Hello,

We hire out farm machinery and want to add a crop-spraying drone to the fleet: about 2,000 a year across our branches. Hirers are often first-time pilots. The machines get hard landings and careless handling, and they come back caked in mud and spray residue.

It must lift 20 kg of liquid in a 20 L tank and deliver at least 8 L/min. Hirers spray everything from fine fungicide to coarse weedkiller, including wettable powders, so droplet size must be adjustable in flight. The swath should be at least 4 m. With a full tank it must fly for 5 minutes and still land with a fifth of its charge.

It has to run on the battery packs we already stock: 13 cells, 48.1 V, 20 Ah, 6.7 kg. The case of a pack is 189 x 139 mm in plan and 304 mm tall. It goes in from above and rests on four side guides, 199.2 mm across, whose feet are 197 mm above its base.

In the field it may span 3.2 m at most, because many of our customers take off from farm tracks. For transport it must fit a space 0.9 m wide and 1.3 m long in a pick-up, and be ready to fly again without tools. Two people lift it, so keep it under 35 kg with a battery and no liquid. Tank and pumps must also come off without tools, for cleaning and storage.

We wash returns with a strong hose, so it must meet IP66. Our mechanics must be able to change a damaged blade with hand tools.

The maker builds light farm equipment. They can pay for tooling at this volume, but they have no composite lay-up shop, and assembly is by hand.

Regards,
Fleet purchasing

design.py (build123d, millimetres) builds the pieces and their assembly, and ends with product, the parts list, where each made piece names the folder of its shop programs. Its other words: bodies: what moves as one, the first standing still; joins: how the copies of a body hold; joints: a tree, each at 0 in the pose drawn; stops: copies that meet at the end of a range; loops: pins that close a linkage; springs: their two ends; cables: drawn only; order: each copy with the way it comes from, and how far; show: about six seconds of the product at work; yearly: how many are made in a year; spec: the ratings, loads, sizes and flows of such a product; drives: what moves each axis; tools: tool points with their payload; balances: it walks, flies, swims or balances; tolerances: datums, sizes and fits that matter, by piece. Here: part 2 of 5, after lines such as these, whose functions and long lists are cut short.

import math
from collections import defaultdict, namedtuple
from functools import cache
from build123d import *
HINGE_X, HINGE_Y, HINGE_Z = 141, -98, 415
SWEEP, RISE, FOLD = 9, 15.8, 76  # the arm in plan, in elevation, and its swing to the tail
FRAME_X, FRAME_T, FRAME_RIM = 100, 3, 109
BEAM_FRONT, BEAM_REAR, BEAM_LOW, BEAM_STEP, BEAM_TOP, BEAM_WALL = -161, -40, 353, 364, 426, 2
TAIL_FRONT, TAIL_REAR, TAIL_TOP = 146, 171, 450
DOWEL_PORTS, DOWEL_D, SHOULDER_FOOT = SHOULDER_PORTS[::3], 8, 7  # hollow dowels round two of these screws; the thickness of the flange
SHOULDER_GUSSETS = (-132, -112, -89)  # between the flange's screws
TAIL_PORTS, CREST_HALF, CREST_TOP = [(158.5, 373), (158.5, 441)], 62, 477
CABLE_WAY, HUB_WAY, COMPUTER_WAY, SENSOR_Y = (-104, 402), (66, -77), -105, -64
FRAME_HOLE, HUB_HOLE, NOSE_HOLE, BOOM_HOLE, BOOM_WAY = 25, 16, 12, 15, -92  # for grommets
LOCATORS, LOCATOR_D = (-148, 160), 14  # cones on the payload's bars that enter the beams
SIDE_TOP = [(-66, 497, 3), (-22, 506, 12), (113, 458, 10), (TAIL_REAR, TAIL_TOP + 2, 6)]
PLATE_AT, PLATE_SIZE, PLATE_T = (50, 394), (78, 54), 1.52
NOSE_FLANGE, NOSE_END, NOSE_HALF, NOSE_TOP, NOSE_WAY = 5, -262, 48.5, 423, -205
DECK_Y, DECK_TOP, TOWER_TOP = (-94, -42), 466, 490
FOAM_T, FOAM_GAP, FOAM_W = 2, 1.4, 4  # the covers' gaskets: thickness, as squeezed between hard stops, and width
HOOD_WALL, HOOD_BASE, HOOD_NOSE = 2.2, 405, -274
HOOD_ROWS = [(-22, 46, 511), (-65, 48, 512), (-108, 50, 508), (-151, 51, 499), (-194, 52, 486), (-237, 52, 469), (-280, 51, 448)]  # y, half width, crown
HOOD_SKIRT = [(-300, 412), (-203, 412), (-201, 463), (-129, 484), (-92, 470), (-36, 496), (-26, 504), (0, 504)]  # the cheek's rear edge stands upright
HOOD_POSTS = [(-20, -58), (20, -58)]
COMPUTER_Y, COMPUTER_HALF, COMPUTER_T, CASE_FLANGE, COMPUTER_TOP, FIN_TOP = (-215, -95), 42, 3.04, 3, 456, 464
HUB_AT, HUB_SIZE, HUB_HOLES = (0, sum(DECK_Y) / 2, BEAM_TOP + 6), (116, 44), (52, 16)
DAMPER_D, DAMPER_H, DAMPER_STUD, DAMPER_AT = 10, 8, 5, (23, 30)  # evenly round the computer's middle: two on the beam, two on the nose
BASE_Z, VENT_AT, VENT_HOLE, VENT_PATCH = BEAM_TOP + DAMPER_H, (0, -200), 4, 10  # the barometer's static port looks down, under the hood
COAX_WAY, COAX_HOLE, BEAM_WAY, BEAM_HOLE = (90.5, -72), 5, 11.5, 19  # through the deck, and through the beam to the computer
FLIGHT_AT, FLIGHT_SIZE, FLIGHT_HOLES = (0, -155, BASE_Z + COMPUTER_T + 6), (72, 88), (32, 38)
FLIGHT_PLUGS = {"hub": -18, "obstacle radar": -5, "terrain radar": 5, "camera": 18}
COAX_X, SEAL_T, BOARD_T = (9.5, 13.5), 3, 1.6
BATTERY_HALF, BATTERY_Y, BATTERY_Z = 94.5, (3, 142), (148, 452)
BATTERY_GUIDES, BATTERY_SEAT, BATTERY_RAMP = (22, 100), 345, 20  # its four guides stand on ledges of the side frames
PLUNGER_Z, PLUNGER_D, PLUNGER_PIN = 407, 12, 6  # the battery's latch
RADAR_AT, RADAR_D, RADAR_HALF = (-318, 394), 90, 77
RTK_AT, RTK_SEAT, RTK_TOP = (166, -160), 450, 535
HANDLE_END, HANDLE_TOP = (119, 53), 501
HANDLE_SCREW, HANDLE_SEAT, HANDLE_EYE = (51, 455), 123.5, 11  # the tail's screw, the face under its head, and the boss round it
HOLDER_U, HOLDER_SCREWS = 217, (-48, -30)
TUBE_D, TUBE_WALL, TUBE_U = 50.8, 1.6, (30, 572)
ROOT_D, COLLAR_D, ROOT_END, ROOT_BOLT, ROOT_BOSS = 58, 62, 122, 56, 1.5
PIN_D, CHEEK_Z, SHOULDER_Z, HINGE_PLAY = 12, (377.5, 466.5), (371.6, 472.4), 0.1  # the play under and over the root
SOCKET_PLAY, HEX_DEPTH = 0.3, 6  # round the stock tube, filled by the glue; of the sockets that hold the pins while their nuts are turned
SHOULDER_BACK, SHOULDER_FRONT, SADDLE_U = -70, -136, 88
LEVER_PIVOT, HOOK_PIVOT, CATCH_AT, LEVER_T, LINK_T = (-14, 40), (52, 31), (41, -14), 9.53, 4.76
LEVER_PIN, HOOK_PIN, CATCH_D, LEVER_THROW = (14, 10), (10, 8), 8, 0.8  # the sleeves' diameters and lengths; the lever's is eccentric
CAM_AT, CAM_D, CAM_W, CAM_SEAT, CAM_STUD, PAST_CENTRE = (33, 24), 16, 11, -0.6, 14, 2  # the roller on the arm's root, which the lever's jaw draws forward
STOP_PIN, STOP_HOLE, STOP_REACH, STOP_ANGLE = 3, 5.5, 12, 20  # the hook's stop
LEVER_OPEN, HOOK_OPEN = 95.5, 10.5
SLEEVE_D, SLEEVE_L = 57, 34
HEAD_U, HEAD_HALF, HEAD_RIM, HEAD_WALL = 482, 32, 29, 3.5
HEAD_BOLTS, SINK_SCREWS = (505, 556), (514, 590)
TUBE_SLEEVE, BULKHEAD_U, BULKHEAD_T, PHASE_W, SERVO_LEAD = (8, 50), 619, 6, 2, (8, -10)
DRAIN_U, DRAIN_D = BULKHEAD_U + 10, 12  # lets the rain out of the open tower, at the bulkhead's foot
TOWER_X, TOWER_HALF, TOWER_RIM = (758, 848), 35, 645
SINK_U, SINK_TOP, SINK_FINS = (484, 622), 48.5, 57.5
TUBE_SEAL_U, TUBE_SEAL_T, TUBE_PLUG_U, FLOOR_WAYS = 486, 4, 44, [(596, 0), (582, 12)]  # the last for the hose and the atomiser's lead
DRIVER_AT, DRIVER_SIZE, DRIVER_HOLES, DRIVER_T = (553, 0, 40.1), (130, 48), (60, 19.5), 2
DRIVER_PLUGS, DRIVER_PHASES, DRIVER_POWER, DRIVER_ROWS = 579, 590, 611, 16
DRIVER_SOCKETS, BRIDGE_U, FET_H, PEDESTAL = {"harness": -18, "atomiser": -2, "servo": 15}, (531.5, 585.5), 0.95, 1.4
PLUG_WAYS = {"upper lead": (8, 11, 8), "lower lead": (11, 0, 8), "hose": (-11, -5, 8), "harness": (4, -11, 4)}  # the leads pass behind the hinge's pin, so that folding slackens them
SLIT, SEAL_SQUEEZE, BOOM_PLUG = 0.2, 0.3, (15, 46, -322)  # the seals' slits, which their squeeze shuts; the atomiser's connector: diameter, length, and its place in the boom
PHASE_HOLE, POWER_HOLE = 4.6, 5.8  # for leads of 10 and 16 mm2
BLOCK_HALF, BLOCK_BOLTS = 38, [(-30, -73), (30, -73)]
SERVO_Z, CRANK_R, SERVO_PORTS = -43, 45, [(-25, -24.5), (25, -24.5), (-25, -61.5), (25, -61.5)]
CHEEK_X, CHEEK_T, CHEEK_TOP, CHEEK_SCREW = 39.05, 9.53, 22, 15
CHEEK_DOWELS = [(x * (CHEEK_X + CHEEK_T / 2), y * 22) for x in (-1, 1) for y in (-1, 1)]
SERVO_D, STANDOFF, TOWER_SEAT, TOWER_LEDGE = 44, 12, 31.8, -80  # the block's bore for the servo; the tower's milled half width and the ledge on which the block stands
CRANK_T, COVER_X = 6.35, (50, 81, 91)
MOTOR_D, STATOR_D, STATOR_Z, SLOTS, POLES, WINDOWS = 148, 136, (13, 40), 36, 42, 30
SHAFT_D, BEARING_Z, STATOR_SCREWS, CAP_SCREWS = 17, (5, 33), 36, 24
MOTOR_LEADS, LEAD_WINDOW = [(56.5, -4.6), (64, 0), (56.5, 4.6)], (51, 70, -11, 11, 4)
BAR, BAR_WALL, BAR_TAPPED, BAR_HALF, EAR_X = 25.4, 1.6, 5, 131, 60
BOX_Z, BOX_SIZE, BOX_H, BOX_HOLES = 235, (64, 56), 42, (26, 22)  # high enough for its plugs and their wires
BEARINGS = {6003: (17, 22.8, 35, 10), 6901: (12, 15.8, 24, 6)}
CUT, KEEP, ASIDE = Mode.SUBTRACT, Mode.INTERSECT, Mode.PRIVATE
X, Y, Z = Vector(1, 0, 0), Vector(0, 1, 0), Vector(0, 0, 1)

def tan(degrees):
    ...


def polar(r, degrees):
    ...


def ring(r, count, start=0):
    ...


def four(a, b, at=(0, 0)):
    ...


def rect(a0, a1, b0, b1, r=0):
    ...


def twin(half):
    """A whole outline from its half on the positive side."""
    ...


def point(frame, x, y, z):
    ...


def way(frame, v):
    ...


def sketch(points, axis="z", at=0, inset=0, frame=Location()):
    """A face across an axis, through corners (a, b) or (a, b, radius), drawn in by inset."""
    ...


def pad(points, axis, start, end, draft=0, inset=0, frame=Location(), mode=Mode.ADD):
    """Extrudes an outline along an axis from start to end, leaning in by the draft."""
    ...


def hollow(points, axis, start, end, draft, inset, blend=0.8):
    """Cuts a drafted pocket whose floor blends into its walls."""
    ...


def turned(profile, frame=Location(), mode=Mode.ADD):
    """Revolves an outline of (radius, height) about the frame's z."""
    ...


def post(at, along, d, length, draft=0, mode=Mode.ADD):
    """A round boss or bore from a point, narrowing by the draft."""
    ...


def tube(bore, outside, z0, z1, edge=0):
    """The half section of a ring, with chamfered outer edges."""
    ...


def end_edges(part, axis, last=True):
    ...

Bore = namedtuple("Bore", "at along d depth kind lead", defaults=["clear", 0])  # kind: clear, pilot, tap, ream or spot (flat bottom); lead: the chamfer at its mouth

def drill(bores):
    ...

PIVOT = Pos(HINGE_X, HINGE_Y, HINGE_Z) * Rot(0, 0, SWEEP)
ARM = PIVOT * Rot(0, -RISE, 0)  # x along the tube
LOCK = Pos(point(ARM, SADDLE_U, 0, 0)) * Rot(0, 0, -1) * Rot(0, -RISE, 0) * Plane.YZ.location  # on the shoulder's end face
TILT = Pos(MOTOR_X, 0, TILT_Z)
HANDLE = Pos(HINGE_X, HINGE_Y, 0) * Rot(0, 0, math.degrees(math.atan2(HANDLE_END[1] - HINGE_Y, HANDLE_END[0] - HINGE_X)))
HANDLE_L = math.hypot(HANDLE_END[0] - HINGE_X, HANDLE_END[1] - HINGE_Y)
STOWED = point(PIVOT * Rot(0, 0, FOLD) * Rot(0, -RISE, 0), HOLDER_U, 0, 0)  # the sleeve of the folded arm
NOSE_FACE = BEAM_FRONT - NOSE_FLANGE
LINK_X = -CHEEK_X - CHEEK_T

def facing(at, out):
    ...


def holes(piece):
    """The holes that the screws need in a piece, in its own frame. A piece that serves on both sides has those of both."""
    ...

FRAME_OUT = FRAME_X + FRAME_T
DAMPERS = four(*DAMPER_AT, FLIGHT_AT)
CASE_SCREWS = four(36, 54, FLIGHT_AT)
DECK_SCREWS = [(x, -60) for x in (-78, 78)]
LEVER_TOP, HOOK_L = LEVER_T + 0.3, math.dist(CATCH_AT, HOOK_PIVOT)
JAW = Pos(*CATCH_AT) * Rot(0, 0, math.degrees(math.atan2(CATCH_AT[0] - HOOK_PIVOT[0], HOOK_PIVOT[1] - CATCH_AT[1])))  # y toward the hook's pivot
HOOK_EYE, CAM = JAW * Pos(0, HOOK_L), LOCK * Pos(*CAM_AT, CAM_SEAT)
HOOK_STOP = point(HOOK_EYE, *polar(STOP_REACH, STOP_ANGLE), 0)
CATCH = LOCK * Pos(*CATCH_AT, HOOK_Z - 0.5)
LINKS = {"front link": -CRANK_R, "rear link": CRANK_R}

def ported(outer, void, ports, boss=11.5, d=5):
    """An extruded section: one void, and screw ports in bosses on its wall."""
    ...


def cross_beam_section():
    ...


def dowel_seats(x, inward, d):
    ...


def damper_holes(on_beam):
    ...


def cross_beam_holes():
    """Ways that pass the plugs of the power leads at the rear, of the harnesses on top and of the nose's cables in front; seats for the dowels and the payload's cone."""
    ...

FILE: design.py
def tail_beam_holes():
    seat = [Bore((0, LOCATORS[1], BEAM_STEP), Z, d, depth) for d, depth in ((LOCATOR_D - 1.5, 16), (LOCATOR_D + 0.5, 4.5))]  # stepped, for the payload's cone
    return holes("Tail beam") + seat + [Bore((0, TAIL_REAR, PLUNGER_Z), -Y, PLUNGER_D, TAIL_REAR - TAIL_FRONT + 3.5, "tap")]


def make_cross_beam():
    with BuildPart() as beam:
        extrude(cross_beam_section(), amount=FRAME_X, both=True)
        drill(cross_beam_holes())
    return beam.part


@cache
def tail_beam_section():
    front, rear = TAIL_FRONT + BEAM_WALL, TAIL_REAR - BEAM_WALL
    tapped = [(rear, 381), (TAIL_REAR - 3.5, 383), (TAIL_REAR - 3.5, 415), (rear, 417)]  # for the latches and the plunger
    void = [(front, 373, 2), (TAIL_FRONT + 7, BEAM_STEP + 3.8), (rear, BEAM_STEP + 3.8, 1), *tapped, (rear, TAIL_TOP - 7, 2), (TAIL_REAR - 6, TAIL_TOP - 3.8), (TAIL_FRONT + 7, TAIL_TOP - 3.8), (front, TAIL_TOP - 9, 2)]
    outer = [(TAIL_FRONT, 372, 3), (TAIL_FRONT + 6, BEAM_STEP, 3), (TAIL_REAR - 2, BEAM_STEP, 1), (TAIL_REAR, BEAM_STEP + 2, 1), (TAIL_REAR, TAIL_TOP - 6, 3), (TAIL_REAR - 6, TAIL_TOP, 3), (TAIL_FRONT + 6, TAIL_TOP, 3), (TAIL_FRONT, TAIL_TOP - 8, 3)]
    return ported(outer, void, TAIL_PORTS)


def make_tail_beam():
    with BuildPart() as beam:
        extrude(tail_beam_section(), amount=FRAME_X, both=True)
        drill(tail_beam_holes())
    return beam.part


@cache
def crest_moulding():
    """Stands on the tail beam, and leads the battery into its bay."""
    y = TAIL_FRONT + 6
    with BuildPart() as crest:
        pad(twin([(CREST_HALF, TAIL_TOP), (CREST_HALF - 12, CREST_TOP, 14)]), "y", y, y + 3.5, 2)
        pad(rect(-CREST_HALF + 4, CREST_HALF - 4, TAIL_TOP, TAIL_TOP + 3), "y", y, TAIL_REAR - 6, 0.6)
        for x in (-46, -16, 16, 46):  # ribs
            loft([sketch(rect(x - 1.2, x + 1.2, TAIL_TOP + 1, CREST_TOP - 6), "y", y + 3), sketch(rect(x - 1, x + 1, TAIL_TOP + 1, TAIL_TOP + 4), "y", TAIL_REAR - 7)], ruled=True)
    return crest.part


def make_crest():
    with BuildPart() as crest:
        add(crest_moulding())
        drill(holes("Crest"))
    return crest.part


@cache
def side_frame_casting():
    low = BEAM_STEP - BAR + 1.5
    tail = [(TAIL_REAR, BEAM_STEP, 3), (TAIL_FRONT - 1, BEAM_STEP, 1), (TAIL_FRONT - 1, low, 4)]
    front = [(-138, low, 4), (-138, BEAM_STEP, 1), (BEAM_FRONT, BEAM_STEP, 2), (BEAM_FRONT, BEAM_TOP, 3), (-136, BEAM_TOP, 4), (-128, 470, 8), (-78, 474, 4), (-74, 495, 3)]
    rim = SIDE_TOP + tail + [(SIDE_TOP[0][0], low, 3)]
    with BuildPart() as frame:
        pad(SIDE_TOP[1:] + tail + front, "x", FRAME_X, FRAME_OUT, 2)
        pad(rim, "x", FRAME_X + 1, FRAME_RIM, 2, inset=0.4)
        pad([(p[0], p[1], 5) for p in rim[:5] + rim[6:]][:4] + [(TAIL_REAR, BEAM_STEP, 5), (TAIL_FRONT - 1, BEAM_STEP, 1), (TAIL_FRONT - 1, low, 5), (SIDE_TOP[0][0], low, 5)], "x", FRAME_RIM + 1, FRAME_OUT, 3, inset=2.6, mode=CUT)
        for y0, y1, z0, z1 in [(-64, 8, 433, 436), (36, 88, 433, 436), (-64, 143, 352, 355), (-10, -7, 354, 434), (122, 125, 354, 412)] + [(y, y + 2.5, low + 2, 353) for y in range(-40, 130, 24)]:
            pad(rect(y0, y1, z0, z1), "x", FRAME_X + 1, FRAME_RIM - 1, 3)  # ribs
        for y, z in four(33, 21, PLATE_AT):
            post((FRAME_X + 1, y, z), X, 8, FRAME_RIM - FRAME_X - 1, 3)
        post((FRAME_X + 1, *HANDLE_SCREW), X, HANDLE_EYE + 1, FRAME_RIM - FRAME_X - 1, 3)
        post((FRAME_RIM, *HANDLE_SCREW), -X, 3.8, FRAME_RIM - FRAME_X - 2, 2, CUT)  # cored lead of the thread
        for y in BATTERY_GUIDES:  # ledges
            pad(rect(y - 9, y + 9, BATTERY_SEAT - 4, BATTERY_SEAT, 1), "x", FRAME_X, BATTERY_HALF + 0.5, 3)
    return frame.part


def side_frame_window():
    """Behind the name plate."""
    return pad(rect(PLATE_AT[0] - 27, PLATE_AT[0] + 27, PLATE_AT[1] - 23, PLATE_AT[1] + 23, 6), "x", FRAME_X - 1, FRAME_OUT + 1, 3, mode=ASIDE)


def side_frame_holes():
    dowels = [Bore((FRAME_X, *p), X, DOWEL_D + 0.02, FRAME_T + 1.5, "ream") for p in DOWEL_PORTS]
    return holes("Side frame") + dowels + [Bore((FRAME_OUT, *CABLE_WAY), -X, FRAME_HOLE, 5)]


@cache
def make_left_side_frame():
    with BuildPart() as frame:
        add(side_frame_casting())
        add(side_frame_window(), mode=CUT)
        drill(side_frame_holes())
    return frame.part


NAME_PLATE = rect(-PLATE_SIZE[0] / 2, PLATE_SIZE[0] / 2, -PLATE_SIZE[1] / 2, PLATE_SIZE[1] / 2, 4)


def make_name_plate():
    with BuildPart() as plate:
        pad(NAME_PLATE, "z", 0, PLATE_T)
        drill(holes("Name plate"))
    return plate.part


SADDLE_TOP, SADDLE_LOW = (point(LOCK * Rot(0, 1, 0), 0, w, 0.28) for w in (52, -50))
PERCH_PLAN = [(128, -120), (140, -188, 25), (192, -188, 25), (206, -120)]
PERCH_SIDE = [(-195, RTK_SEAT - 35 * tan(1)), (-115, RTK_SEAT + 45 * tan(1)), (-115, 380), (-195, 408)]


def perch(wall=0):
    """The nose of the shoulder, on which the antenna stands."""
    with BuildPart() as bulge:
        pad(PERCH_PLAN, "z", 370, 460, inset=wall)
        pad(PERCH_SIDE, "x", 110, 220, inset=1.7 * wall, mode=KEEP)
        if not wall:
            fillet([e for e in bulge.edges() if e.center().Y < -121 and abs(e.tangent_at(0.5).Z) < 0.9], 5)
    return bulge.part


@cache
def shoulder_body():
    shell = [(80, 370, 14), (168, 370, 30), (SADDLE_LOW.X, SADDLE_LOW.Z, 15), (SADDLE_TOP.X, SADDLE_TOP.Z, 4.5), (172, 474, 30), (80, 474, 14)]
    bulge = perch()
    with BuildPart() as body:
        pad(shell, "y", SHOULDER_BACK, SHOULDER_FRONT, 1)
        fillet(end_edges(body, Axis.Y, last=False), 11)
        foot = FRAME_OUT + SHOULDER_FOOT
        pad([(70, 348), (foot - 0.15, 348, 2), (foot + 0.1, 369.4, 1.5), (foot + 26, 370.4), (foot + 26, 374), (70, 385)], "y", SHOULDER_BACK, -134, 1)  # flange
        for y in SHOULDER_GUSSETS:
            loft([sketch(rect(FRAME_OUT + 2, foot + reach, y - half, y + half), "z", z) for z, reach, half in ((350, 1.5, 1.5), (375, 24, 1.8))], ruled=True)
        pad([(FRAME_OUT - 1.2, SHOULDER_BACK + 1), (FRAME_OUT - 0.3, SHOULDER_FRONT - 1), (60, SHOULDER_FRONT - 1), (60, SHOULDER_BACK + 1)], "z", 340, 480, mode=CUT)
        relief = [(SHOULDER_BACK + 1, 0.2, 0), (SHOULDER_FRONT - 1, 1.1, 1)]  # it bears only where the beam backs the side frame
        loft([sketch(rect(60, FRAME_OUT + gap, BEAM_TOP - drop, 480), "y", y) for y, gap, drop in relief], ruled=True, mode=CUT)
        add(bulge)
    return body.part


@cache
def shoulder_casting():
    """A shell that is open to the rear, with a saddle for the arm's collar."""
    room = [(FRAME_OUT + 5.6, 375.2, 4), (FRAME_OUT + 40, 375), (167, 375, 25), (SADDLE_LOW.X - 9.4, SADDLE_LOW.Z + 2.6, 9), (SADDLE_TOP.X - 7, SADDLE_TOP.Z - 7, 1.5), (173, 468, 35), (FRAME_OUT + 6, 468, 6)]
    jaw = [(0, 0), polar(COLLAR_D / 2 + 0.05, 100), (60, 41.5), (60, -41.5), polar(COLLAR_D / 2 + 0.05, -100)]
    body, perch_room = shoulder_body(), perch(3)
    with BuildPart() as shoulder:
        add(body)
        pad(room, "y", SHOULDER_BACK, SHOULDER_FRONT + 4.5, 1.2, mode=CUT)
        add(perch_room, mode=CUT)
        for z0, z1 in ((373, CHEEK_Z[0] + 0.3), (CHEEK_Z[1] - 0.3, 471)):  # hinge pads, with stock
            pad(rect(HINGE_X - 13, HINGE_X + 13, z0, z1), "y", SHOULDER_BACK - 0.01, -115, -1)
            pad(rect(HINGE_X - 13, HINGE_X + 13, z0, z1), "y", -115, SHOULDER_FRONT + 3, -1, inset=-0.8)
        pad([(SHOULDER_BACK, CHEEK_Z[0] - 1.2), (SHOULDER_BACK - 6, CHEEK_Z[0] + 0.6), (SHOULDER_BACK - 6, CHEEK_Z[1] - 0.6), (SHOULDER_BACK, CHEEK_Z[1] + 1.2)], "x", HINGE_X - 14, HINGE_X + 14, mode=CUT)  # their lead-in
        post(point(ARM, 66, 0, 0), way(ARM, X), COLLAR_D + 0.1, 45, mode=CUT)
        pad(jaw, "x", 66, 111, frame=ARM, mode=CUT)
    return shoulder.part


HINGE_POCKET = (44, 44)  # wide, deep


HINGE_SEATS = [Bore((HINGE_X, HINGE_Y, SHOULDER_Z[1] + 5), -Z, 36, 5, "spot"), Bore((HINGE_X, HINGE_Y, SHOULDER_Z[0] - 5), Z, 21, 5, "spot")]


def shoulder_holes():
    antenna = Bore((*RTK_AT, RTK_SEAT + 0.2), -way(Rot(1, 0, 0), Z), 10, 10, "tap")
    return holes("Shoulder") + dowel_seats(FRAME_OUT, X, DOWEL_D + 0.02) + [Bore((HINGE_X, HINGE_Y, SHOULDER_Z[1]), -Z, PIN_D, HINGE_PIN_L + 3, "ream", 0.5), Bore((FRAME_X, *CABLE_WAY), X, FRAME_HOLE, 12), antenna]


@cache
def make_left_shoulder():
    with BuildPart() as shoulder:
        add(shoulder_casting())
        pad(rect(90, FRAME_OUT, -140, -60), "z", 340, 480, mode=CUT)  # milled face
        pad(rect(HINGE_X - HINGE_POCKET[0] / 2, HINGE_X + HINGE_POCKET[0] / 2, *CHEEK_Z, 7), "y", -60, SHOULDER_BACK - HINGE_POCKET[1], mode=CUT)  # milled pads
        drill(HINGE_SEATS + shoulder_holes())
    return shoulder.part


@cache
def nose_casting():
    with BuildPart() as nose:
        pad(rect(-NOSE_HALF - 1.4, NOSE_HALF + 1.4, BEAM_STEP + 1, NOSE_TOP + 1.4, 6), "y", BEAM_FRONT, NOSE_END, 1)
        pad(rect(-112, 112, BEAM_STEP, BEAM_TOP, 5), "y", BEAM_FRONT, NOSE_FACE, 2)
        for x in (-1, 1):
            for z0, z1 in ((412, 421.5), (378, 388)):  # pads for the screws of hood and radar
                pad(rect(x * 46.5, x * 49.35, z0, z1), "y", NOSE_FACE + 1, -242, 0.5, -0.15)
            loft([sketch(rect(x * 45, x * 82, 393, 397), "y", NOSE_FACE + 1), sketch(rect(x * 45, x * 46.5, 394, 396), "y", -222)], ruled=True)  # gusset
            seat = DAMPERS[0][1]  # a pad for the computer's damper, level with the beam at its middle
            pad(rect(x * (DAMPER_AT[0] - 6), x * (DAMPER_AT[0] + 6), NOSE_TOP - 1, BEAM_TOP), "y", BEAM_FRONT, seat - 7, 0.5, (seat - BEAM_FRONT) * tan(0.5))
        hollow(rect(-NOSE_HALF - 1.4, NOSE_HALF + 1.4, BEAM_STEP + 1, NOSE_TOP + 1.4, 6), "y", BEAM_FRONT, NOSE_END + 3, 1.2, 2.4, 1.2)
    return nose.part


def nose_holes():
    return holes("Nose") + [Bore((0, NOSE_END, RADAR_AT[1]), Y, 16, 4), Bore((0, NOSE_WAY, BEAM_STEP), Z, NOSE_HOLE, 6)] + damper_holes(False)


def make_nose():
    with BuildPart() as nose:
        add(nose_casting())
        drill(nose_holes())
    return nose.part


@cache
def hood_body(inset=0):
    rows = [sketch(twin([(w, HOOD_BASE - inset), (w - 2.5, top - 8, 13), (0, top + 1.5, 120)]), "y", y, inset) for y, w, top in HOOD_ROWS]
    with BuildPart() as body:
        loft(rows)
        pad(twin([(70, 0), (62, HOOD_NOSE + 20), (45, HOOD_NOSE, 16)]), "z", HOOD_BASE + 1, 520, 3, inset, mode=KEEP)
        if not inset:
            pad([(-27, 495), (-31, 520), (0, 520), (0, 495)], "x", -60, 60, mode=CUT)
    return body.part


def hood_below():
    return pad(HOOD_SKIRT + [(0, 380), (-300, 380)], "x", -100, 100, mode=ASIDE)


@cache
def hood_moulding():
    body, room = hood_body(), hood_body(HOOD_WALL)
    with BuildPart() as hood:
        add(body)
        add(room, mode=CUT)
        add(hood_below(), mode=CUT)
        pad(rect(-26, 26, -49, 0, 6), "z", TOWER_TOP + 5, 520, 3, mode=CUT)  # the notch at its rear
        for x, y in HOOD_POSTS:
            post((x, y, 508.6), -Z, 6.5, 508.6 - TOWER_TOP, 0.7)
            post((x, y, TOWER_TOP), Z, 2.4, 11, 0.5, CUT)
    return hood.part


def hood_holes():
    return [b for b in holes("Hood") if b.kind == "clear"]


def make_hood():
    with BuildPart() as hood:
        add(hood_moulding())
        drill(hood_holes())
    return hood.part


DECK_PLAN, TOWER_PLAN = rect(-FRAME_X + 1, FRAME_X - 1, *DECK_Y, 5), rect(-38, 38, -80, DECK_Y[1] - 2, 7)


@cache
def deck_moulding():
    with BuildPart() as deck:
        pad(DECK_PLAN, "z", BEAM_TOP + FOAM_GAP, DECK_TOP, 2)
        fillet(end_edges(deck, Axis.Z), 3)
        pad(TOWER_PLAN, "z", DECK_TOP - 1, TOWER_TOP, 2, inset=3)
        hollow(DECK_PLAN, "z", BEAM_TOP + FOAM_GAP, DECK_TOP - 2.5, 2, 2.5)
        pad(TOWER_PLAN, "z", DECK_TOP - 3, TOWER_TOP - 2.5, 2, inset=5.4, mode=CUT)
        for x, y in DECK_SCREWS:  # screw wells, which stand on the beam
            post((x, y, DECK_TOP - 1), -Z, 15, DECK_TOP - 1 - BEAM_TOP, 1)
            post((x, y, DECK_TOP + 1), -Z, 10.4, DECK_TOP - 1.5 - BEAM_TOP, 1, CUT)
    return deck.part


def deck_holes():
    return holes("Deck") + [Bore((x * COAX_WAY[0], COAX_WAY[1], DECK_TOP), -Z, COAX_HOLE, 3) for x in (-1, 1)]  # for the grommets of the radio antennas' leads


def make_deck():
    with BuildPart() as deck:
        add(deck_moulding())
        drill(deck_holes())
    return deck.part


def rim_gasket(plan, z, width=FOAM_W):
    with BuildPart() as gasket:
        pad(plan, "z", z, z + FOAM_T)
        pad(plan, "z", z, z + FOAM_T, inset=width, mode=CUT)
    return gasket.part


def make_deck_gasket():
    return rim_gasket(DECK_PLAN, BEAM_TOP)


CASE_Z = BASE_Z + COMPUTER_T + FOAM_GAP
COMPUTER_BASE, COMPUTER_SLOT = rect(-COMPUTER_HALF, COMPUTER_HALF, *COMPUTER_Y, 5), rect(-23, 23, COMPUTER_WAY - 5, COMPUTER_WAY + 5, 4)
CASE_PLAN = twin([(30, COMPUTER_Y[0], 5), (30, COMPUTER_Y[0] + 11, 2), (COMPUTER_HALF, COMPUTER_Y[0] + 11, 5), (COMPUTER_HALF, COMPUTER_Y[1] - 11, 5), (30, COMPUTER_Y[1] - 11, 2), (30, COMPUTER_Y[1], 5)])
SEAL_LEADS = sorted([(abs(x), 1.4) for x in FLIGHT_PLUGS.values() if x > 0] + [(x, 0.9) for x in COAX_X])
COMPUTER_SEAL = twin([*(p for x, r in SEAL_LEADS for p in ((x - r, 0), (x - r, r, r - 0.1), (x + r, r, r - 0.1), (x + r, 0))), (27, 0), (27, 10.5, 4)])


def computer_base_holes():
    return holes("Computer base") + [Bore((*VENT_AT, BASE_Z), Z, VENT_HOLE, COMPUTER_T + 1)]


def make_computer_base():
    with BuildPart() as base:
        pad(COMPUTER_BASE, "z", BASE_Z, BASE_Z + COMPUTER_T)
        pad(COMPUTER_SLOT, "z", BASE_Z, BASE_Z + COMPUTER_T, mode=CUT)
        drill(computer_base_holes())
    return base.part


def make_computer_seal():
    """Two of these close round the leads, after their plugs have come through the base, and shut its slot from below. The leads hang free into the beam."""
    with BuildPart() as seal:
        pad(COMPUTER_SEAL, "z", 0, SEAL_T)
    return seal.part


def make_computer_gasket():
    return rim_gasket(CASE_PLAN, CASE_Z - FOAM_GAP)


@cache
def computer_case_casting():
    y0, y1 = COMPUTER_Y
    with BuildPart() as case:
        pad(COMPUTER_BASE, "z", CASE_Z, CASE_Z + CASE_FLANGE, 2)
        pad(CASE_PLAN, "z", CASE_Z + 1, COMPUTER_TOP, 2, inset=0.3)
        for x in range(-36, 37, 6):  # fins
            pad(rect(x - 1.2, x + 1.2, y0 + (15 if abs(x) > 25 else 4), y1 - (15 if abs(x) > 25 else 4)), "z", COMPUTER_TOP - 1, FIN_TOP - abs(x) / 12, 2)
        pad(CASE_PLAN, "z", CASE_Z, COMPUTER_TOP - 2.2, 2, inset=2.4, mode=CUT)
        for x, y in CASE_SCREWS:  # stops for the gasket
            post((x, y, CASE_Z), -Z, 7, FOAM_GAP, 5)
    return case.part


def make_computer_case():
    with BuildPart() as case:
        add(computer_case_casting())
        drill(holes("Computer case"))
    return case.part


def bare_board(size, pitch, thickness=BOARD_T):
    with BuildPart() as board:
        with BuildSketch():
            Rectangle(*size)
            with Locations(*four(*pitch)):
                Circle(1.6, mode=CUT)
        extrude(amount=thickness)
    return board.part


def make_hub_board():
    return bare_board(HUB_SIZE, HUB_HOLES)


def make_flight_board():
    return bare_board(FLIGHT_SIZE, FLIGHT_HOLES)


def make_driver_board():
    leads = [(DRIVER_PHASES, k * DRIVER_ROWS, PHASE_HOLE) for k in (-1, 0, 1)] + [(DRIVER_POWER, k * DRIVER_ROWS / 2, POWER_HOLE) for k in (-1, 1)]
    with BuildPart() as board:
        add(bare_board(DRIVER_SIZE, DRIVER_HOLES, DRIVER_T))
        drill([Bore((u - DRIVER_AT[0], t, -1), Z, d, 4) for u, t, d in leads])
    return board.part


def make_payload_board():
    return bare_board(BOX_SIZE, BOX_HOLES)


HANDLE_SIDE = [(6, HANDLE_TOP - 4), (14, HANDLE_TOP - 4), (28, HANDLE_TOP + 2, 10), (112, HANDLE_TOP - 8, 40), (HANDLE_L + 9, 466, 8), (HANDLE_L + 9, 445, 6), (HANDLE_L - 12, 445, 5), (HANDLE_L - 20, 458, 10), (106, HANDLE_TOP - 25, 30), (26, HANDLE_TOP - 16, 10), (6, HANDLE_TOP - 21)]
HANDLE_HALF, HANDLE_WALL, HANDLE_BOSS = 9.6, 2.8, 26
HANDLE_PLAN = [(0, -HANDLE_HALF), (HANDLE_L + 12, -2.6), (HANDLE_L + 12, 20), (0, 20)]  # narrower at the tail, beside the folded arm


def handle_socket():
    """The room for the hinge pin's head."""
    return post((0, 0, SHOULDER_Z[1]), Z, HANDLE_BOSS - 2 * HANDLE_WALL, 26 - HANDLE_WALL, 1, ASIDE)


@cache
def handle_moulding():
    """Smooth outboard and below, with ribbed pockets toward the battery."""
    with BuildPart() as room:
        pad(HANDLE_SIDE, "y", HANDLE_HALF + 1, -HANDLE_HALF, 1, HANDLE_WALL - 0.2)
        pad(HANDLE_PLAN, "z", 440, 510, inset=HANDLE_WALL, mode=KEEP)
        for x0, x1 in [(0, 13.3)] + [(x - 1.1, x + 1.1) for x in range(38, 140, 22)]:  # ribs
            pad(rect(x0, x1, 440, 510), "y", -HANDLE_HALF, HANDLE_HALF + 1, 0.6, mode=CUT)
    outer, middle = (point(HANDLE.inverse(), x, *HANDLE_SCREW) for x in (HANDLE_SEAT, (HANDLE_SEAT + FRAME_RIM) / 2 - 2))
    with BuildPart() as seat:
        post((outer.X, -1, outer.Z), -Y, HANDLE_EYE, 6, 3)
        pad(rect(FRAME_RIM, HANDLE_SEAT, 40, 70), "z", 440, 470, frame=HANDLE.inverse(), mode=KEEP)
    with BuildPart() as handle:
        for half in (-HANDLE_HALF - 1, HANDLE_HALF):
            pad(HANDLE_SIDE, "y", 0, half, 1)
        pad(HANDLE_PLAN, "z", 440, 510, mode=KEEP)
        fillet(handle.faces().filter_by(lambda f: f.normal_at().Y < -0.9).sort_by(SortBy.AREA)[-1].edges().filter_by(lambda e: e.center().X > 7), 2.4)
        add(room.part, mode=CUT)
        turned([(0, 0), (HANDLE_BOSS / 2, 0), (HANDLE_BOSS / 2 - 0.4, 25.2), (5, 26), (0, 26)], Pos(0, 0, SHOULDER_Z[1]))
        add(handle_socket(), mode=CUT)
        add(seat.part)  # for the head of the tail's screw
        post((middle.X, -1, middle.Z), Y, HANDLE_EYE, HANDLE_HALF + 3.4, 0.55)  # its boss, cored for the drill
        post((middle.X, 0, middle.Z), Y, 3.6, HANDLE_HALF + 3, -0.55, CUT)
        pad(rect(FRAME_X, FRAME_RIM, 40, 70), "z", 440, 470, frame=HANDLE.inverse(), mode=CUT)  # its seat on the side frame
    return handle.part


@cache
def make_left_handle():
    with BuildPart() as handle:
        add(handle_moulding())
        drill(holes("Handle"))
    return handle.part


HOLDER_FOOT = FRAME_OUT - STOWED.X

@cache
def make_left_arm_holder():
    """A ribbed clip whose lips stand 2 closer than the sleeve of the folded arm is thick: about 120 N there, 40 at the arm's end."""
    foot, r = HOLDER_FOOT, SLEEVE_D / 2
    mouth = [(16, -r - 0.5, 1.5), (0, 3 - r), (4 - r, 0), (0, r - 3), (16, r + 0.5, 1.5)]
    side = [(foot, -55, 2), (-10, -45, 30), (20, -35, 4), *mouth, (18, r + 4.4, 1.5), (-16, r + 10, 30), (-r - 10, 16, 36), (-r - 12, -22, 4), (foot, -24, 2)]
    with BuildPart() as pocket:
        pad([(foot + 3, -51.4), (-10, -42.2), (16, -33.6), (15, -31), (-10, 0), (10, r), (10, r + 3), (-15, r + 7.2, 16), (-r - 7.2, 15, 30), (-r - 9.3, -24.8), (foot + 3, -26.7)], "y", 8.5, 1.5, 1)
        post((0, 0, 0), Y, SLEEVE_D + 6.6, 9, 1, CUT)
        for z in HOLDER_SCREWS:
            pad(rect(foot, foot + 13, z - 4.2, z + 3.8), "y", 0, 4, 2, mode=CUT)
    with BuildPart() as holder:
        pad(side, "y", 0, 8, 0.6)
        post((0, 0, 0), Y, SLEEVE_D + 1.2, 8, -1, CUT)
        add(pocket.part, mode=CUT)
        mirror(about=Plane.XZ)
        drill(holes("Arm holder"))
    return holder.part


# ======== Arm
ARM_AXIS = Plane((0, 0, 0), Y, X).location
UPRIGHT = Rot(0, RISE, 0)  # the hinge's frame, seen from the arm
ROOT_BOSSES = (CHEEK_Z[0] + 1 + HINGE_PLAY - HINGE_Z, CHEEK_Z[1] - 1 - HINGE_PLAY - HINGE_Z)
ROOT_TAIL, ROOT_WAIST, ROOT_BORE, ROOT_FACE = -14, 22, 47, 30
WINDOW_W, WINDOW_END, WINDOW_LIP, LIP_ROWS = (-20, 17), 18, 2, [(-20, 13, 1.2), (0, 17.5, 0.8), (13, 18.5, 0.6)]
CAM_LUG, CAM_AXIS = (ARM.inverse() * CAM).position, way(ARM.inverse() * CAM, Z)
CAM_LUG_ROWS = [(0, 63, 95.6, 3, 8.1), (22, 64, 95.2, 12, 7.85), (31, 70, 95, 9, 7.75), (41.5, 76, 94.8, 7, 7.2)]  # height, both ends, and width under and over the stud
LUG_POCKET, LUG_CORE_U = [(28.6, 17.6, 1), (28.6, 25.4, 1), (17, 25.4, 1), (25.4, 17.6, 1)], (87.5, 60)
CAM_FACE = Bore(CAM_LUG + CAM_AXIS * 36, -CAM_AXIS, CAM_D + 1, 36, "spot")


def root_window(wider=0):
    """The cables' way in while the arm is folded; its lower lip stays under the frame's grommet."""
    low, high = WINDOW_W
    return pad([(ROOT_TAIL - 6, low - 0.6), (WINDOW_END, low, 8), (WINDOW_END, high, 8), (ROOT_TAIL - 6, high + 0.6)], "y", 6, 32, inset=-wider, mode=ASIDE)


def root_lip():
    """Rounds the outer edge of that lip."""
    low = WINDOW_W[0]
    return loft([sketch([(y - 5, low + 0.2), (y, low - drop, 3), (y + 4, low - 8), (32, low - 8), (32, low + 0.2)], "x", u) for u, y, drop in LIP_ROWS], ruled=True, mode=ASIDE)


def root_groove():
    """Cores the lower boss from the inside."""
    return pad(rect(-8, 8, -29, -15, 2.5), "x", ROOT_TAIL - 13, 2, 0.5, mode=ASIDE)


def root_lug():
    """For the roller: wider than its flange, and buttressed toward the hinge."""
    w = CAM_LUG.Z
    return loft([sketch(rect(u, end, w - low, w + high, 2.5), "y", y) for y, u, end, low, high in CAM_LUG_ROWS], ruled=True, mode=ASIDE)


def root_lug_cores():
    """From behind: a pocket under the stud, which stops short of its seat, and a lead for its drill."""
    return [pad(LUG_POCKET, "x", LUG_CORE_U[0], LUG_CORE_U[1], -1, mode=ASIDE), post((LUG_CORE_U[0] + 3, CAM_LUG.Y + 1.5, CAM_LUG.Z), -X, 2.8, LUG_CORE_U[0] + 3 - LUG_CORE_U[1], -1, ASIDE)]


@cache
def arm_root_casting():
    with BuildPart() as root:
        Sphere(ROOT_D / 2, rotation=(0, 90, 0))
        turned([(0, 0), (ROOT_D / 2, 0), (ROOT_D / 2, 66), (COLLAR_D / 2, 76), (COLLAR_D / 2, ROOT_END - 1), (COLLAR_D / 2 - 1, ROOT_END), (0, ROOT_END)], ARM_AXIS)
        pad(rect(114.4, ROOT_END + 6, -23.5, -4.5, 2), "y", 18, 45, 1)  # lug for the catch pin
        post((ROOT_BOLT, ROOT_D / 2 - 2, 0), Y, 11, 2 + ROOT_BOSS, 3)
        add(root_lug())
        pad(rect(ROOT_TAIL, ROOT_END, -60, 60), "z", -40, 40, mode=KEEP)
        for z, r in zip(ROOT_BOSSES, (15.3, 13)):
            out = way(UPRIGHT, Z) * math.copysign(1, z)
            turned([(0, 15), (r, 15), (r - (abs(z) - 15) * tan(1.5), abs(z) + 0.3), (0, abs(z) + 0.7)], facing((0, 0, 0), out))  # with stock on its face
        gusset = [(9, 28), (9, ROOT_BOSSES[1] - 1), (20, ROOT_BOSSES[1] - 1, 8), (67, 48), (67, 45)]
        for side in (-1, 1):
            pad(gusset, "y", 0, side * 3.5, 3, frame=UPRIGHT)
        window = rect(-5.8, 5.8, ROOT_D / 2 - 0.1, ROOT_BOSSES[1] - 8.4, 2)  # the upper boss is cored through from both sides
        loft([sketch(window, "y", y, -abs(y) * tan(1.5), UPRIGHT) for y in (-15, 0, 15)], ruled=True, mode=CUT)
        turned([(0, ROOT_TAIL - 13), (ROOT_BORE / 2 + 0.15, ROOT_TAIL - 13), (ROOT_BORE / 2 - 0.6, ROOT_WAIST), (ROOT_BORE / 2 - 0.3, TUBE_U[0]), (TUBE_D / 2 - 1.2, TUBE_U[0]), (TUBE_D / 2 - 0.3, ROOT_END - 1.5), (TUBE_D / 2 + 2.2, ROOT_END + 1), (0, ROOT_END + 1)], ARM_AXIS, CUT)
        add(root_window(), mode=CUT)
        fillet(root.edges(Select.NEW).filter_by(lambda e: e.center().X > ROOT_TAIL + 0.5 and math.hypot(e.center().Y, e.center().Z) < ROOT_BORE / 2 + 0.5), WINDOW_LIP)
        add([root_lip(), root_groove(), *root_lug_cores()], mode=CUT)
    return root.part


def arm_root_holes():
    catch, up = ARM.inverse() * CATCH, way(UPRIGHT, Z)
    bushes = [Bore(up * z, -up * math.copysign(1, z), 14, abs(z) - 12, "ream", 0.5) for z in ROOT_BOSSES]
    return holes("Arm root") + bushes + [Bore(point(catch, 0, 0, 25), -way(catch, Z), CATCH_D - 0.03, 23, "ream"), Bore(CAM_LUG, -CAM_AXIS, 6, CAM_STUD + 4, "tap")]


@cache
def make_left_arm_root():
    with BuildPart() as root:
        add(arm_root_casting())
        post((TUBE_U[0], 0, 0), X, TUBE_D + SOCKET_PLAY, ROOT_END, mode=CUT)
        for z in ROOT_BOSSES:
            post(way(UPRIGHT, Z) * z, way(UPRIGHT, Z) * z, ROOT_FACE, 2, mode=CUT)
        drill([CAM_FACE] + arm_root_holes())
    return root.part


HINGE_PIN_L = SHOULDER_Z[1] - SHOULDER_Z[0]
HINGE_PIN = [(0, 23.2), (7.5, 23.2), (8, 22.7), (8, 0), (PIN_D / 2 - 0.015, 0), (PIN_D / 2 - 0.015, 0.3 - HINGE_PIN_L), (PIN_D / 2 - 0.3, -HINGE_PIN_L), (4, -HINGE_PIN_L), (4, -12.4 - HINGE_PIN_L), (3.4, -13 - HINGE_PIN_L), (0, -13 - HINGE_PIN_L)]
HINGE_HEX = 8


def socketed(profile, flats, depth, bores=()):
    """A headed pin with a hexagon socket, broached into a pilot hole of that depth."""
    top = profile[0][1]
    with BuildPart() as pin:
        turned(profile)
        drill([Bore((0, 0, top), -Z, flats, depth), *bores])
        pad(hexagon(flats + 0.1), "z", top, top - HEX_DEPTH, mode=CUT)
    return pin.part


def make_hinge_pin():
    """The nut's washer seats on its shoulder, so the fork isn't pinched."""
    return socketed(HINGE_PIN, HINGE_HEX, HEX_DEPTH + 0.5, holes("Hinge pin"))


# The lever's straight flank passes dead centre on the roller just before it is shut. The eccentric sleeve is set for a draw of 2.6 kN, which the lever's bow keeps as a spring:
# 190 N m about the hinge, against 145 from a rotor at full thrust and tilt.
FLANK = Pos(*CAM_AT) * Rot(0, 0, math.degrees(math.atan2(CAM_AT[1] - LEVER_PIVOT[1], CAM_AT[0] - LEVER_PIVOT[0])) - PAST_CENTRE)  # x away from the lever's pivot
LEVER_JAW = [(*tuple(point(FLANK, CAM_D / 2 + x, y, 0))[:2], r) for x, y, r in ((13, 0, 12), (8, -14, 3), (2, -14, 1), (0, -9, 6), (0, 11.6, 5))]
LEVER = [(-8, 29.5), (-24.5, 29.5, 10.4), (-24.5, 40.5, 3), (-30, 47, 2), (-18, 52.5, 8), (6, 55, 25), (34, 47, 20), (52, 40.5, 10), (82, 41, 3), (83, 32, 3), (66, 26, 8), (56, 22, 4), *LEVER_JAW, (-2, CAM_AT[1] + CAM_D / 2)]
JAW_FLOOR, JAW_END = -CATCH_D / 2 - 0.2, CATCH_D / 2 + 0.05
HOOK_JAW = [(-8.5, HOOK_L + 8.5, 8.5), (17.5, HOOK_L + 9.5, 6), (17.5, HOOK_L - 3, 5), (8.5, HOOK_L - 8, 4), (8.5, HOOK_L - 20, 30), (13.5, 6, 20), (13.5, -15, 6), (5, -15, 3), (-2.5, JAW_FLOOR - 1.2, 1),
            (-2.5, JAW_FLOOR + 2.5 * tan(5), 0.6), (JAW_END, JAW_FLOOR - JAW_END * tan(5), 2), (JAW_END, 5, 2), (0, 8, 4), (0, HOOK_L - 16, 12), (-8.5, HOOK_L - 6, 6)]  # its nose rides over the pin; the floor leans 5 degrees, so a pull draws it on
HOOK = [(*tuple(point(JAW, x, y, 0))[:2], r) for x, y, r in HOOK_JAW]
SPRING_LEGS = [(*polar(STOP_REACH + 0.5, STOP_ANGLE - 10.6), 0.55), (9, -16, 2.55)]  # their ends lie on the stop pin and on the hook's back


def lever_holes():
    return [Bore((*LEVER_PIVOT, 6), -Z, LEVER_PIN[0], 13, "ream"), Bore((*HOOK_PIVOT, 6), -Z, 6, 13.5, "tap"), Bore(HOOK_STOP + Z * 6, -Z, STOP_PIN - 0.02, 13, "ream")]


def hook_holes():
    slack = math.degrees((STOP_HOLE - STOP_PIN) / 2 / STOP_REACH)
    return [Bore((*HOOK_PIVOT, 4), -Z, HOOK_PIN[0], 9, "ream"), Bore(point(HOOK_EYE, *polar(STOP_REACH, STOP_ANGLE + slack - HOOK_OPEN), 4), -Z, STOP_HOLE, 9, "pilot")]


@cache
def lever_blank():
    with BuildPart() as lever:
        pad(LEVER, "z", -LEVER_T / 2, LEVER_T / 2)
        post((1.3, 0, -6), Z, COLLAR_D + 2.6, 12, mode=CUT)  # room for the collar
    return lever.part


def make_lever():
    with BuildPart() as lever:
        add(lever_blank())
        drill(lever_holes())
    return lever.part


def flat(points, thickness, bores=()):
    with BuildPart() as plate:
        pad(points, "z", -thickness / 2, thickness / 2)
        drill(bores)
    return plate.part


def make_hook():
    return flat(HOOK, LINK_T, hook_holes())


def arm_tube_holes():
    """With those for the sleeves that keep the head's bolts from crushing it."""
    return holes("Arm tube") + [Bore((u, t * TUBE_D / 2, 0), Y * -t, TUBE_SLEEVE[0], 5) for u in HEAD_BOLTS for t in (-1, 1)]


def make_arm_tube():  # aluminium tube
    with BuildPart() as arm:
        turned(tube(TUBE_D - 2 * TUBE_WALL, TUBE_D, *TUBE_U), ARM_AXIS)
        drill(arm_tube_holes())
    return arm.part


def make_arm_sleeve():
    with BuildPart() as sleeve:
        turned(tube(TUBE_D + 0.05, SLEEVE_D, -SLEEVE_L / 2, SLEEVE_L / 2), ARM_AXIS)
    return sleeve.part


TOWER_SLOPE = tan(RISE) / math.cos(math.radians(SWEEP))


def head_body(inset=0):
    """A channel along the tube that ends in a wider tower, square to the tilt axis."""
    lean, past = tan(1.2 if inset else 0.7), 6 if inset else 0
    half = HEAD_HALF - 0.35 - inset
    floor = [(x, HINGE_Z + (x - HINGE_X) * TOWER_SLOPE - 36 + inset) for x in (TOWER_X[0] - 10, TOWER_X[1] + 20)]
    with BuildPart() as tower:
        pad(rect(TOWER_X[0] + inset, TOWER_X[1] + 3 * past, inset - TOWER_HALF, TOWER_HALF - inset, 0), "z", TOWER_RIM, 540, 1.2 if inset else 0.7)
        pad(floor + [(floor[1][0], 660), (floor[0][0], 660)], "y", -50, 50, mode=KEEP)
    with BuildPart() as body:
        pad(twin([(half - lean * (HEAD_HALF - inset), inset - HEAD_HALF, 5 - inset), (half + lean * (HEAD_RIM + 10 * past), HEAD_RIM + 10 * past)]), "x", HEAD_U - past, 672 if inset else 664, frame=ARM)
        if inset:
            pad(rect(TOWER_X[0] + 8, 900, -60, 60), "z", 500, 750, mode=CUT)
        add(tower.part)
    return body.part


def head_relief():
    """Room for the crank, over the channel's rim."""
    with BuildPart() as relief:
        pad([(400, 480), (TOWER_X[0], 480), (TOWER_X[0], 615), (TOWER_X[0] + 3, TOWER_RIM + 1), (400, TOWER_RIM + 1)], "y", -160, 90)
        pad(rect(300, 800, -150, 150), "z", HEAD_RIM, 250, frame=ARM, mode=KEEP)
    return relief.part


@cache
def head_casting():
    body, room, relief = head_body(), head_body(HEAD_WALL), head_relief()
    seat = (TUBE_D + SOCKET_PLAY) / 2
    with BuildPart() as saddles:
        for u in HEAD_BOLTS:
            s, z = u * math.cos(math.radians(RISE)), u * math.sin(math.radians(RISE))
            pad(rect(s - 3, s + 3, -30, 30), "z", z - 40, z + 6, 1.5, frame=PIVOT)
            for side in (-1, 1):
                pad(rect(s - 7.5, s + 7.5, side * 22, side * 32), "z", z - 40, z + 8, 1.5, frame=PIVOT)
        pad(rect(-29.5, 29.5, 1 - HEAD_HALF + 0.8, 40), "x", HEAD_U, 600, frame=ARM, mode=KEEP)
        post(point(ARM, HEAD_U, 0, 0), way(ARM, X), 2 * seat, 120, mode=CUT)
        pad(twin([(seat, 0), (seat + 1, 30)]), "x", HEAD_U, 600, frame=ARM, mode=CUT)
    with BuildPart() as head:
        add(body)
        add(room, mode=CUT)
        add(relief, mode=CUT)
        add(saddles.part)
        for t in (-24, 24):  # keels under the channel
            loft([sketch(rect(562, 622, t - 2, t + 2), "z", 1 - HEAD_HALF, frame=ARM), sketch(rect(564, 614, t - 1.3, t + 1.3), "z", -HEAD_HALF - 7, frame=ARM)], ruled=True)
    return head.part


def head_holes():
    return holes("Head") + [Bore(point(ARM, *p, -HEAD_HALF - 1), way(ARM, Z), d, 6) for p, d in zip((*FLOOR_WAYS, (DRAIN_U, 0)), (NOSE_HOLE, BOOM_HOLE, DRAIN_D))]


@cache
def make_left_head():
    with BuildPart() as head:
        add(head_casting())
        pad(rect(-TOWER_SEAT, TOWER_SEAT, TOWER_LEDGE, -50), "x", -50, 60, frame=TILT, mode=CUT)  # milled seat for the block
        drill(head_holes())
    return head.part


BULKHEAD = twin([(HEAD_HALF - HEAD_WALL - 0.7, HEAD_WALL - HEAD_HALF, 1.5), (HEAD_HALF - HEAD_WALL + 0.5, HEAD_RIM)])


def slits(bores, ways):
    """From each hole out through the rim."""
    return [(Vector(b.at[:2]), Vector(b.at[:2]) + out * 34) for b, out in zip(bores, ways)]


def slit_seal(blank, cuts):
    with BuildPart() as seal:
        add(blank)
        for p, q in cuts:
            pad(rect(0, (q - p).length, -SLIT / 2, SLIT / 2), "z", -BULKHEAD_T, BULKHEAD_T, frame=upright(p, q), mode=CUT)
    return seal.part


def bulkhead_holes():
    return [Bore((k * DRIVER_ROWS, PHASE_W, 5), -Z, 6.3, 10) for k in (-1, 0, 1)] + [Bore((*SERVO_LEAD, 5), -Z, 3.8, 10)]


BULKHEAD_SLITS = slits(bulkhead_holes(), [-Y] * 4)
BULKHEAD_PLAN = [(x + math.copysign(len(BULKHEAD_SLITS) * SLIT / 2 + SEAL_SQUEEZE, x), *rest) for x, *rest in BULKHEAD]


def make_bulkhead():
    """Shuts the outer end of the driver's room. It is laid round the plugged leads of motor and servo, and goes in and out with the controller."""
    return slit_seal(flat(BULKHEAD_PLAN, BULKHEAD_T, bulkhead_holes()), BULKHEAD_SLITS)


TUBE_SEAL_HOLE = Bore((0, 0, 5), -Z, TUBE_D - 1.2, 10)
TUBE_PLUG_D = TUBE_D - 2 * TUBE_WALL + 2 * SEAL_SQUEEZE


def make_tube_seal():
    """Shuts the inner end, round the tube."""
    return flat(BULKHEAD, TUBE_SEAL_T, [TUBE_SEAL_HOLE])


def tube_plug_holes():
    return [Bore((t, w, 5), -Z, d - 0.2, 10) for t, w, d in PLUG_WAYS.values()]


TUBE_PLUG_SLITS = slits(tube_plug_holes(), (Y, X, -X, -Y))


def make_tube_plug():
    """Shuts the tube at the arm's root. It is laid round the plugged leads and pushed in last; with it out, the leads slide and the controller lifts."""
    return slit_seal(round_piece(tube(0, TUBE_PLUG_D, -BULKHEAD_T / 2, BULKHEAD_T / 2), tube_plug_holes()), TUBE_PLUG_SLITS)


SINK_PLAN, SINK_RIM = rect(*SINK_U, -HEAD_HALF, HEAD_HALF, 5), HEAD_RIM + FOAM_GAP
PAD_PLAN = rect(*BRIDGE_U, 1 - DRIVER_SIZE[1] / 2, DRIVER_SIZE[1] / 2 - 1, 1)
LAMP_PLAN = rect(SINK_U[0] + 1.5, SINK_U[0] + 21, 2 - HEAD_HALF, HEAD_HALF - 2, 4)


@cache
def heat_sink_casting():
    with BuildPart() as sink:
        pad(SINK_PLAN, "z", SINK_RIM, SINK_TOP, 2)
        for t in range(-28, 29, 7):  # fins
            pad(rect(540, SINK_U[1] - 3, t - 1.3, t + 1.3), "z", SINK_TOP - 1, SINK_FINS, 2)
        for u in (511, 518, 525, 532):
            pad(rect(u - 1.3, u + 1.3, -29, 29), "z", SINK_TOP - 1, SINK_FINS, 2)
        hollow(SINK_PLAN, "z", SINK_RIM, SINK_TOP - 2.5, 2, 2.5, 0.7)
        pad(PAD_PLAN, "z", SINK_TOP - 2, SINK_TOP - 2.5 - PEDESTAL, 8, inset=-0.5)  # pedestal over the bridge
        for u, t in four(*DRIVER_HOLES, DRIVER_AT):
            post((u, t, SINK_TOP - 1), -Z, 7, SINK_TOP - 1 - DRIVER_AT[2] - DRIVER_T, 2)
        for u in SINK_SCREWS:  # tabs that reach into the channel
            for side in (-1, 1):
                pad(rect(u - 5.5, u + 5.5, side * 24.2, side * 30.5), "z", SINK_TOP - 1, 17, 1)
                pad([(side * 28.7, SINK_RIM), (side * 28.4, 16), (side * 32, 16), (side * 32, SINK_RIM)], "x", u - 7, u + 7, mode=CUT)
    return sink.part


def heat_sink_holes():
    return holes("Heat sink") + [Bore((SINK_U[0] + 11, 0, SINK_TOP), -Z, 10, 4)]


def make_heat_sink():
    with BuildPart() as sink:
        add(heat_sink_casting())
        drill(heat_sink_holes())
    return sink.part


SINK_GASKET_W = 3.2


def make_sink_gasket():
    return rim_gasket(SINK_PLAN, HEAD_RIM, SINK_GASKET_W)


def make_lamp_lens():
    with BuildPart() as lens:
        pad(LAMP_PLAN, "z", SINK_TOP, SINK_FINS + 2, 4)
        fillet(end_edges(lens, Axis.Z), 2.5)
        hollow(LAMP_PLAN, "z", SINK_TOP, SINK_FINS, 4, 2)
    return lens.part


# ======== Tilt drive
@cache
def tilt_block_section():
    """With stock on its legs and round the servo."""
    w, leg, r = TOWER_SEAT - 0.5, TOWER_SEAT + 0.4, SERVO_D / 2 - 0.4
    outer = twin([(24, -67.5, 1), (24, TOWER_LEDGE, 1), (leg, TOWER_LEDGE, 2), (leg, -62), (w, -60), (w, -19, 3), (18, -17.5, 3), (10, -11)])
    window = twin([(w - 3, SERVO_Z - r, 2), (w - 3, SERVO_Z - 2, 1), (r, SERVO_Z - 1.5), (r, SERVO_Z + 1.5), (w - 3, SERVO_Z + 2, 1), (w - 3, SERVO_Z + r, 2)])
    with BuildSketch() as section:
        add(sketch(outer))
        Circle(15.2)
        add(sketch(window), mode=CUT)
        with Locations(*SERVO_PORTS):
            Circle(4.5)
            Circle(1.65, mode=CUT)
        Circle(10.5, mode=CUT)
    return Plane.YZ * section.sketch.face()


TILT_SEAT = (BEARINGS[6901][2] - 0.01, BEARINGS[6901][3])  # a press fit for bearing 6901


def tilt_block_holes():
    return holes("Tilt block") + [Bore((BLOCK_HALF, *p), -X, 4, 9.4, "tap") for p in SERVO_PORTS[:2]]  # for the standoffs


def make_tilt_block():
    with BuildPart() as block:
        extrude(tilt_block_section(), amount=BLOCK_HALF, both=True)
        drill([Bore((end * BLOCK_HALF, 0, 0), X * -end, *TILT_SEAT, "spot", 0.5) for end in (-1, 1)])
        post((-BLOCK_HALF, 0, SERVO_Z), X, SERVO_D, 2 * BLOCK_HALF, mode=CUT)
        for end in (-1, 1):  # milled legs
            pad(rect(end * (TOWER_SEAT - 0.05), end * TOWER_HALF, TOWER_LEDGE, -59), "x", -BLOCK_HALF, BLOCK_HALF, mode=CUT)
        drill(tilt_block_holes())
    return block.part


TILT_SHAFT = [(0, 3), (8.5, 3), (9, 2.5), (9, 0), (5.985, 0), (5.985, 2 * LINK_X + 3.5), (5.5, 2 * LINK_X + 3), (5, 2 * LINK_X + 3), (5, 2 * LINK_X - 12), (4, 2 * LINK_X - 13), (0, 2 * LINK_X - 13)]
TILT_HEX, TILT_BORE = 6, 45
SPACER_HALF = BLOCK_HALF - BEARINGS[6901][3]
TILT_SPACER = [(r, end * z) for end in (-1, 1) for r, z in [(6.1, SPACER_HALF), (7.5, SPACER_HALF), (7.8, SPACER_HALF - 0.3), (7.8, 6), (10.2, 3.6)][::-end]]  # its collar centres it in the block's bore, for the shaft


def round_piece(profile, bores=()):
    with BuildPart() as piece:
        turned(profile)
        drill(bores)
    return piece.part


def make_tilt_shaft():
    return socketed(TILT_SHAFT, TILT_HEX, TILT_BORE)


def make_tilt_spacer():
    return round_piece(TILT_SPACER)


INNER_CHEEK = twin([(0, -15, 30), (CRANK_R + 8, -7, 6.5), (CRANK_R + 8, 7, 6.5), (26, 13, 5), (26, CHEEK_TOP)])
OUTER_CHEEK = twin([(26, CHEEK_TOP), (26, -5.5, 1), (9, -14, 10)])  # its lower corners stop on the servo's flange, 5 degrees past the range
CRANK = twin([(0, -13, 30), (CRANK_R + 7.5, -6.5, 6), (CRANK_R + 7.5, 6.5, 6), (0, 13, 30)])
LINK = rect(-6.5, 6.5, SERVO_Z - 6.5, 6.5, 6.5)
SERVO_HEX = 12
CRANK_HEX = SERVO_HEX - 0.04  # a press fit, so that the crank has no play on the servo; its screw draws it on


def cheek_holes(piece):
    dowels = [Bore((y, CHEEK_TOP, 0), -Y, 3.98, 7, "ream") for _, y in CHEEK_DOWELS[:2]]
    inward = Z if piece == "Inner cheek" else -Z
    return holes(piece) + dowels + [Bore(inward * CHEEK_T / 2, -inward, 14, 12, "ream", 0.3)] + [Bore((y, 0, 6), -Z, 5, 13, "tap") for y in LINKS.values() if piece == "Inner cheek"]


def crank_holes():
    return [Bore((y, 0, 4), -Z, 5, 9, "tap") for y in LINKS.values()]


def link_holes():
    return [Bore((0, z, -LINK_T / 2), Z, 8, 7, "ream", 0.3) for z in (0, SERVO_Z)]


def make_inner_cheek():
    return flat(INNER_CHEEK, CHEEK_T, cheek_holes("Inner cheek"))


def make_outer_cheek():
    return flat(OUTER_CHEEK, CHEEK_T, cheek_holes("Outer cheek"))


def hexagon(across_flats):
    return ring(across_flats / math.sqrt(3), 6)


def make_crank():
    with BuildPart() as crank:
        add(flat(CRANK, CRANK_T, crank_holes()))
        pad(hexagon(CRANK_HEX), "z", -4, 4, mode=CUT)
    return crank.part


def make_link():
    return flat(LINK, LINK_T, link_holes())


COVER_RIM = twin([(26, -128, 6), (44, -52, 20), (44, -14, 12), (34, 13, 7)])
COVER_PANEL = twin([(15, -114, 8), (21, -62, 20), (21, -8, 10)])
COVER_WALL, COVER_FIELD = 2.2, 1.5  # the field is sunk in the raised panel


def end_cover_body(inset=0):
    x0, x1, x2 = COVER_X
    with BuildPart() as body:
        pad(COVER_RIM, "x", x0, x1 - inset, 7, inset)
        fillet(end_edges(body, Axis.X), 3.4 - inset)
        pad(COVER_PANEL, "x", x1 - inset - 0.5, x2 - inset, 20, 0.7 * inset)
        fillet(end_edges(body, Axis.X), 3 - inset)
        pad([(y, z, r + 5) for y, z, r in COVER_PANEL], "x", x2 - inset + 0.1, x2 - inset - COVER_FIELD, 60, 7.5 - 0.25 * inset, mode=CUT)
    return body.part


def end_cover_relief():
    """Room for the motor as it tilts."""
    return pad([(COVER_X[0], -17), (COVER_X[1] - 5, 7), (COVER_X[1] - 5, 40), (20, 40), (20, -17)], "y", -80, 80, mode=ASIDE)


def end_cover_vents():
    return [pad(rect(side * (24.8 - k * 1.1) - 1.4, side * (24.8 - k * 1.1) + 1.4, -56 - k * 11.5, -47 - k * 11.5, 0.8), "x", COVER_X[1] + 3, COVER_X[1] - COVER_WALL - 0.2, 1, mode=ASIDE) for side in (-1, 1) for k in range(4)]


@cache
def end_cover_moulding():
    room = end_cover_body(COVER_WALL)
    with BuildPart() as cover:
        add(end_cover_body())
        add(room, mode=CUT)
        for p in SERVO_PORTS[:2]:  # screw wells
            post((COVER_X[1] - 1, *p), -X, 12.6, COVER_X[1] - 5 - BLOCK_HALF - STANDOFF, 0.6)
            post((COVER_X[2], *p), -X, 8.8, COVER_X[2] - 6.5 - BLOCK_HALF - STANDOFF, 0.6, CUT)
        add(end_cover_relief(), mode=CUT)
    return cover.part


def make_end_cover():
    with BuildPart() as cover:
        add(end_cover_moulding())
        add(end_cover_vents(), mode=CUT)
        drill(holes("End cover"))
    return cover.part


# ======== Motor and propeller
MOTOR_R = MOTOR_D / 2
SEAT_R, SEAT_TOP, HUB_R = (BEARINGS[6003][2] + 0.02) / 2, BEARING_Z[1] + BEARINGS[6003][3], 22.5  # H7 for bearing 6003, set in retaining compound and clamped by the cap
JOURNAL_R = (SHAFT_D - 0.01) / 2  # g5: the inner rings slide, so the wave washer preloads them
SHAFT_BORE = Bore((0, 0, 1), Z, 9, 24)


def spokes(points, start, end, count, first=0, draft=2, mode=Mode.ADD):
    """A polar pattern of pads."""
    one = pad(points, "z", start, end, draft, mode=ASIDE)
    copies = [Rot(0, 0, first + 360 * k / count) * one for k in range(count)]
    return copies if mode == ASIDE else add(copies, mode=mode)


def motor_base_vents():
    """One of the twelve is wider, for the leads' grommet."""
    return [pad(rect(*LEAD_WINDOW), "z", 5, -1, 2, mode=ASIDE), *spokes(rect(52, 69, -10.5, 10.5, 3), 5, -1, 12, mode=ASIDE)[1:]]


def motor_grommet_holes():
    return [Bore((*p, 5), -Z, 6.3, 10) for p in MOTOR_LEADS]


def make_motor_grommet():
    """Grips the phase leads, so that tilting doesn't work their joints."""
    return flat(rect(*LEAD_WINDOW), SEAL_T, motor_grommet_holes())
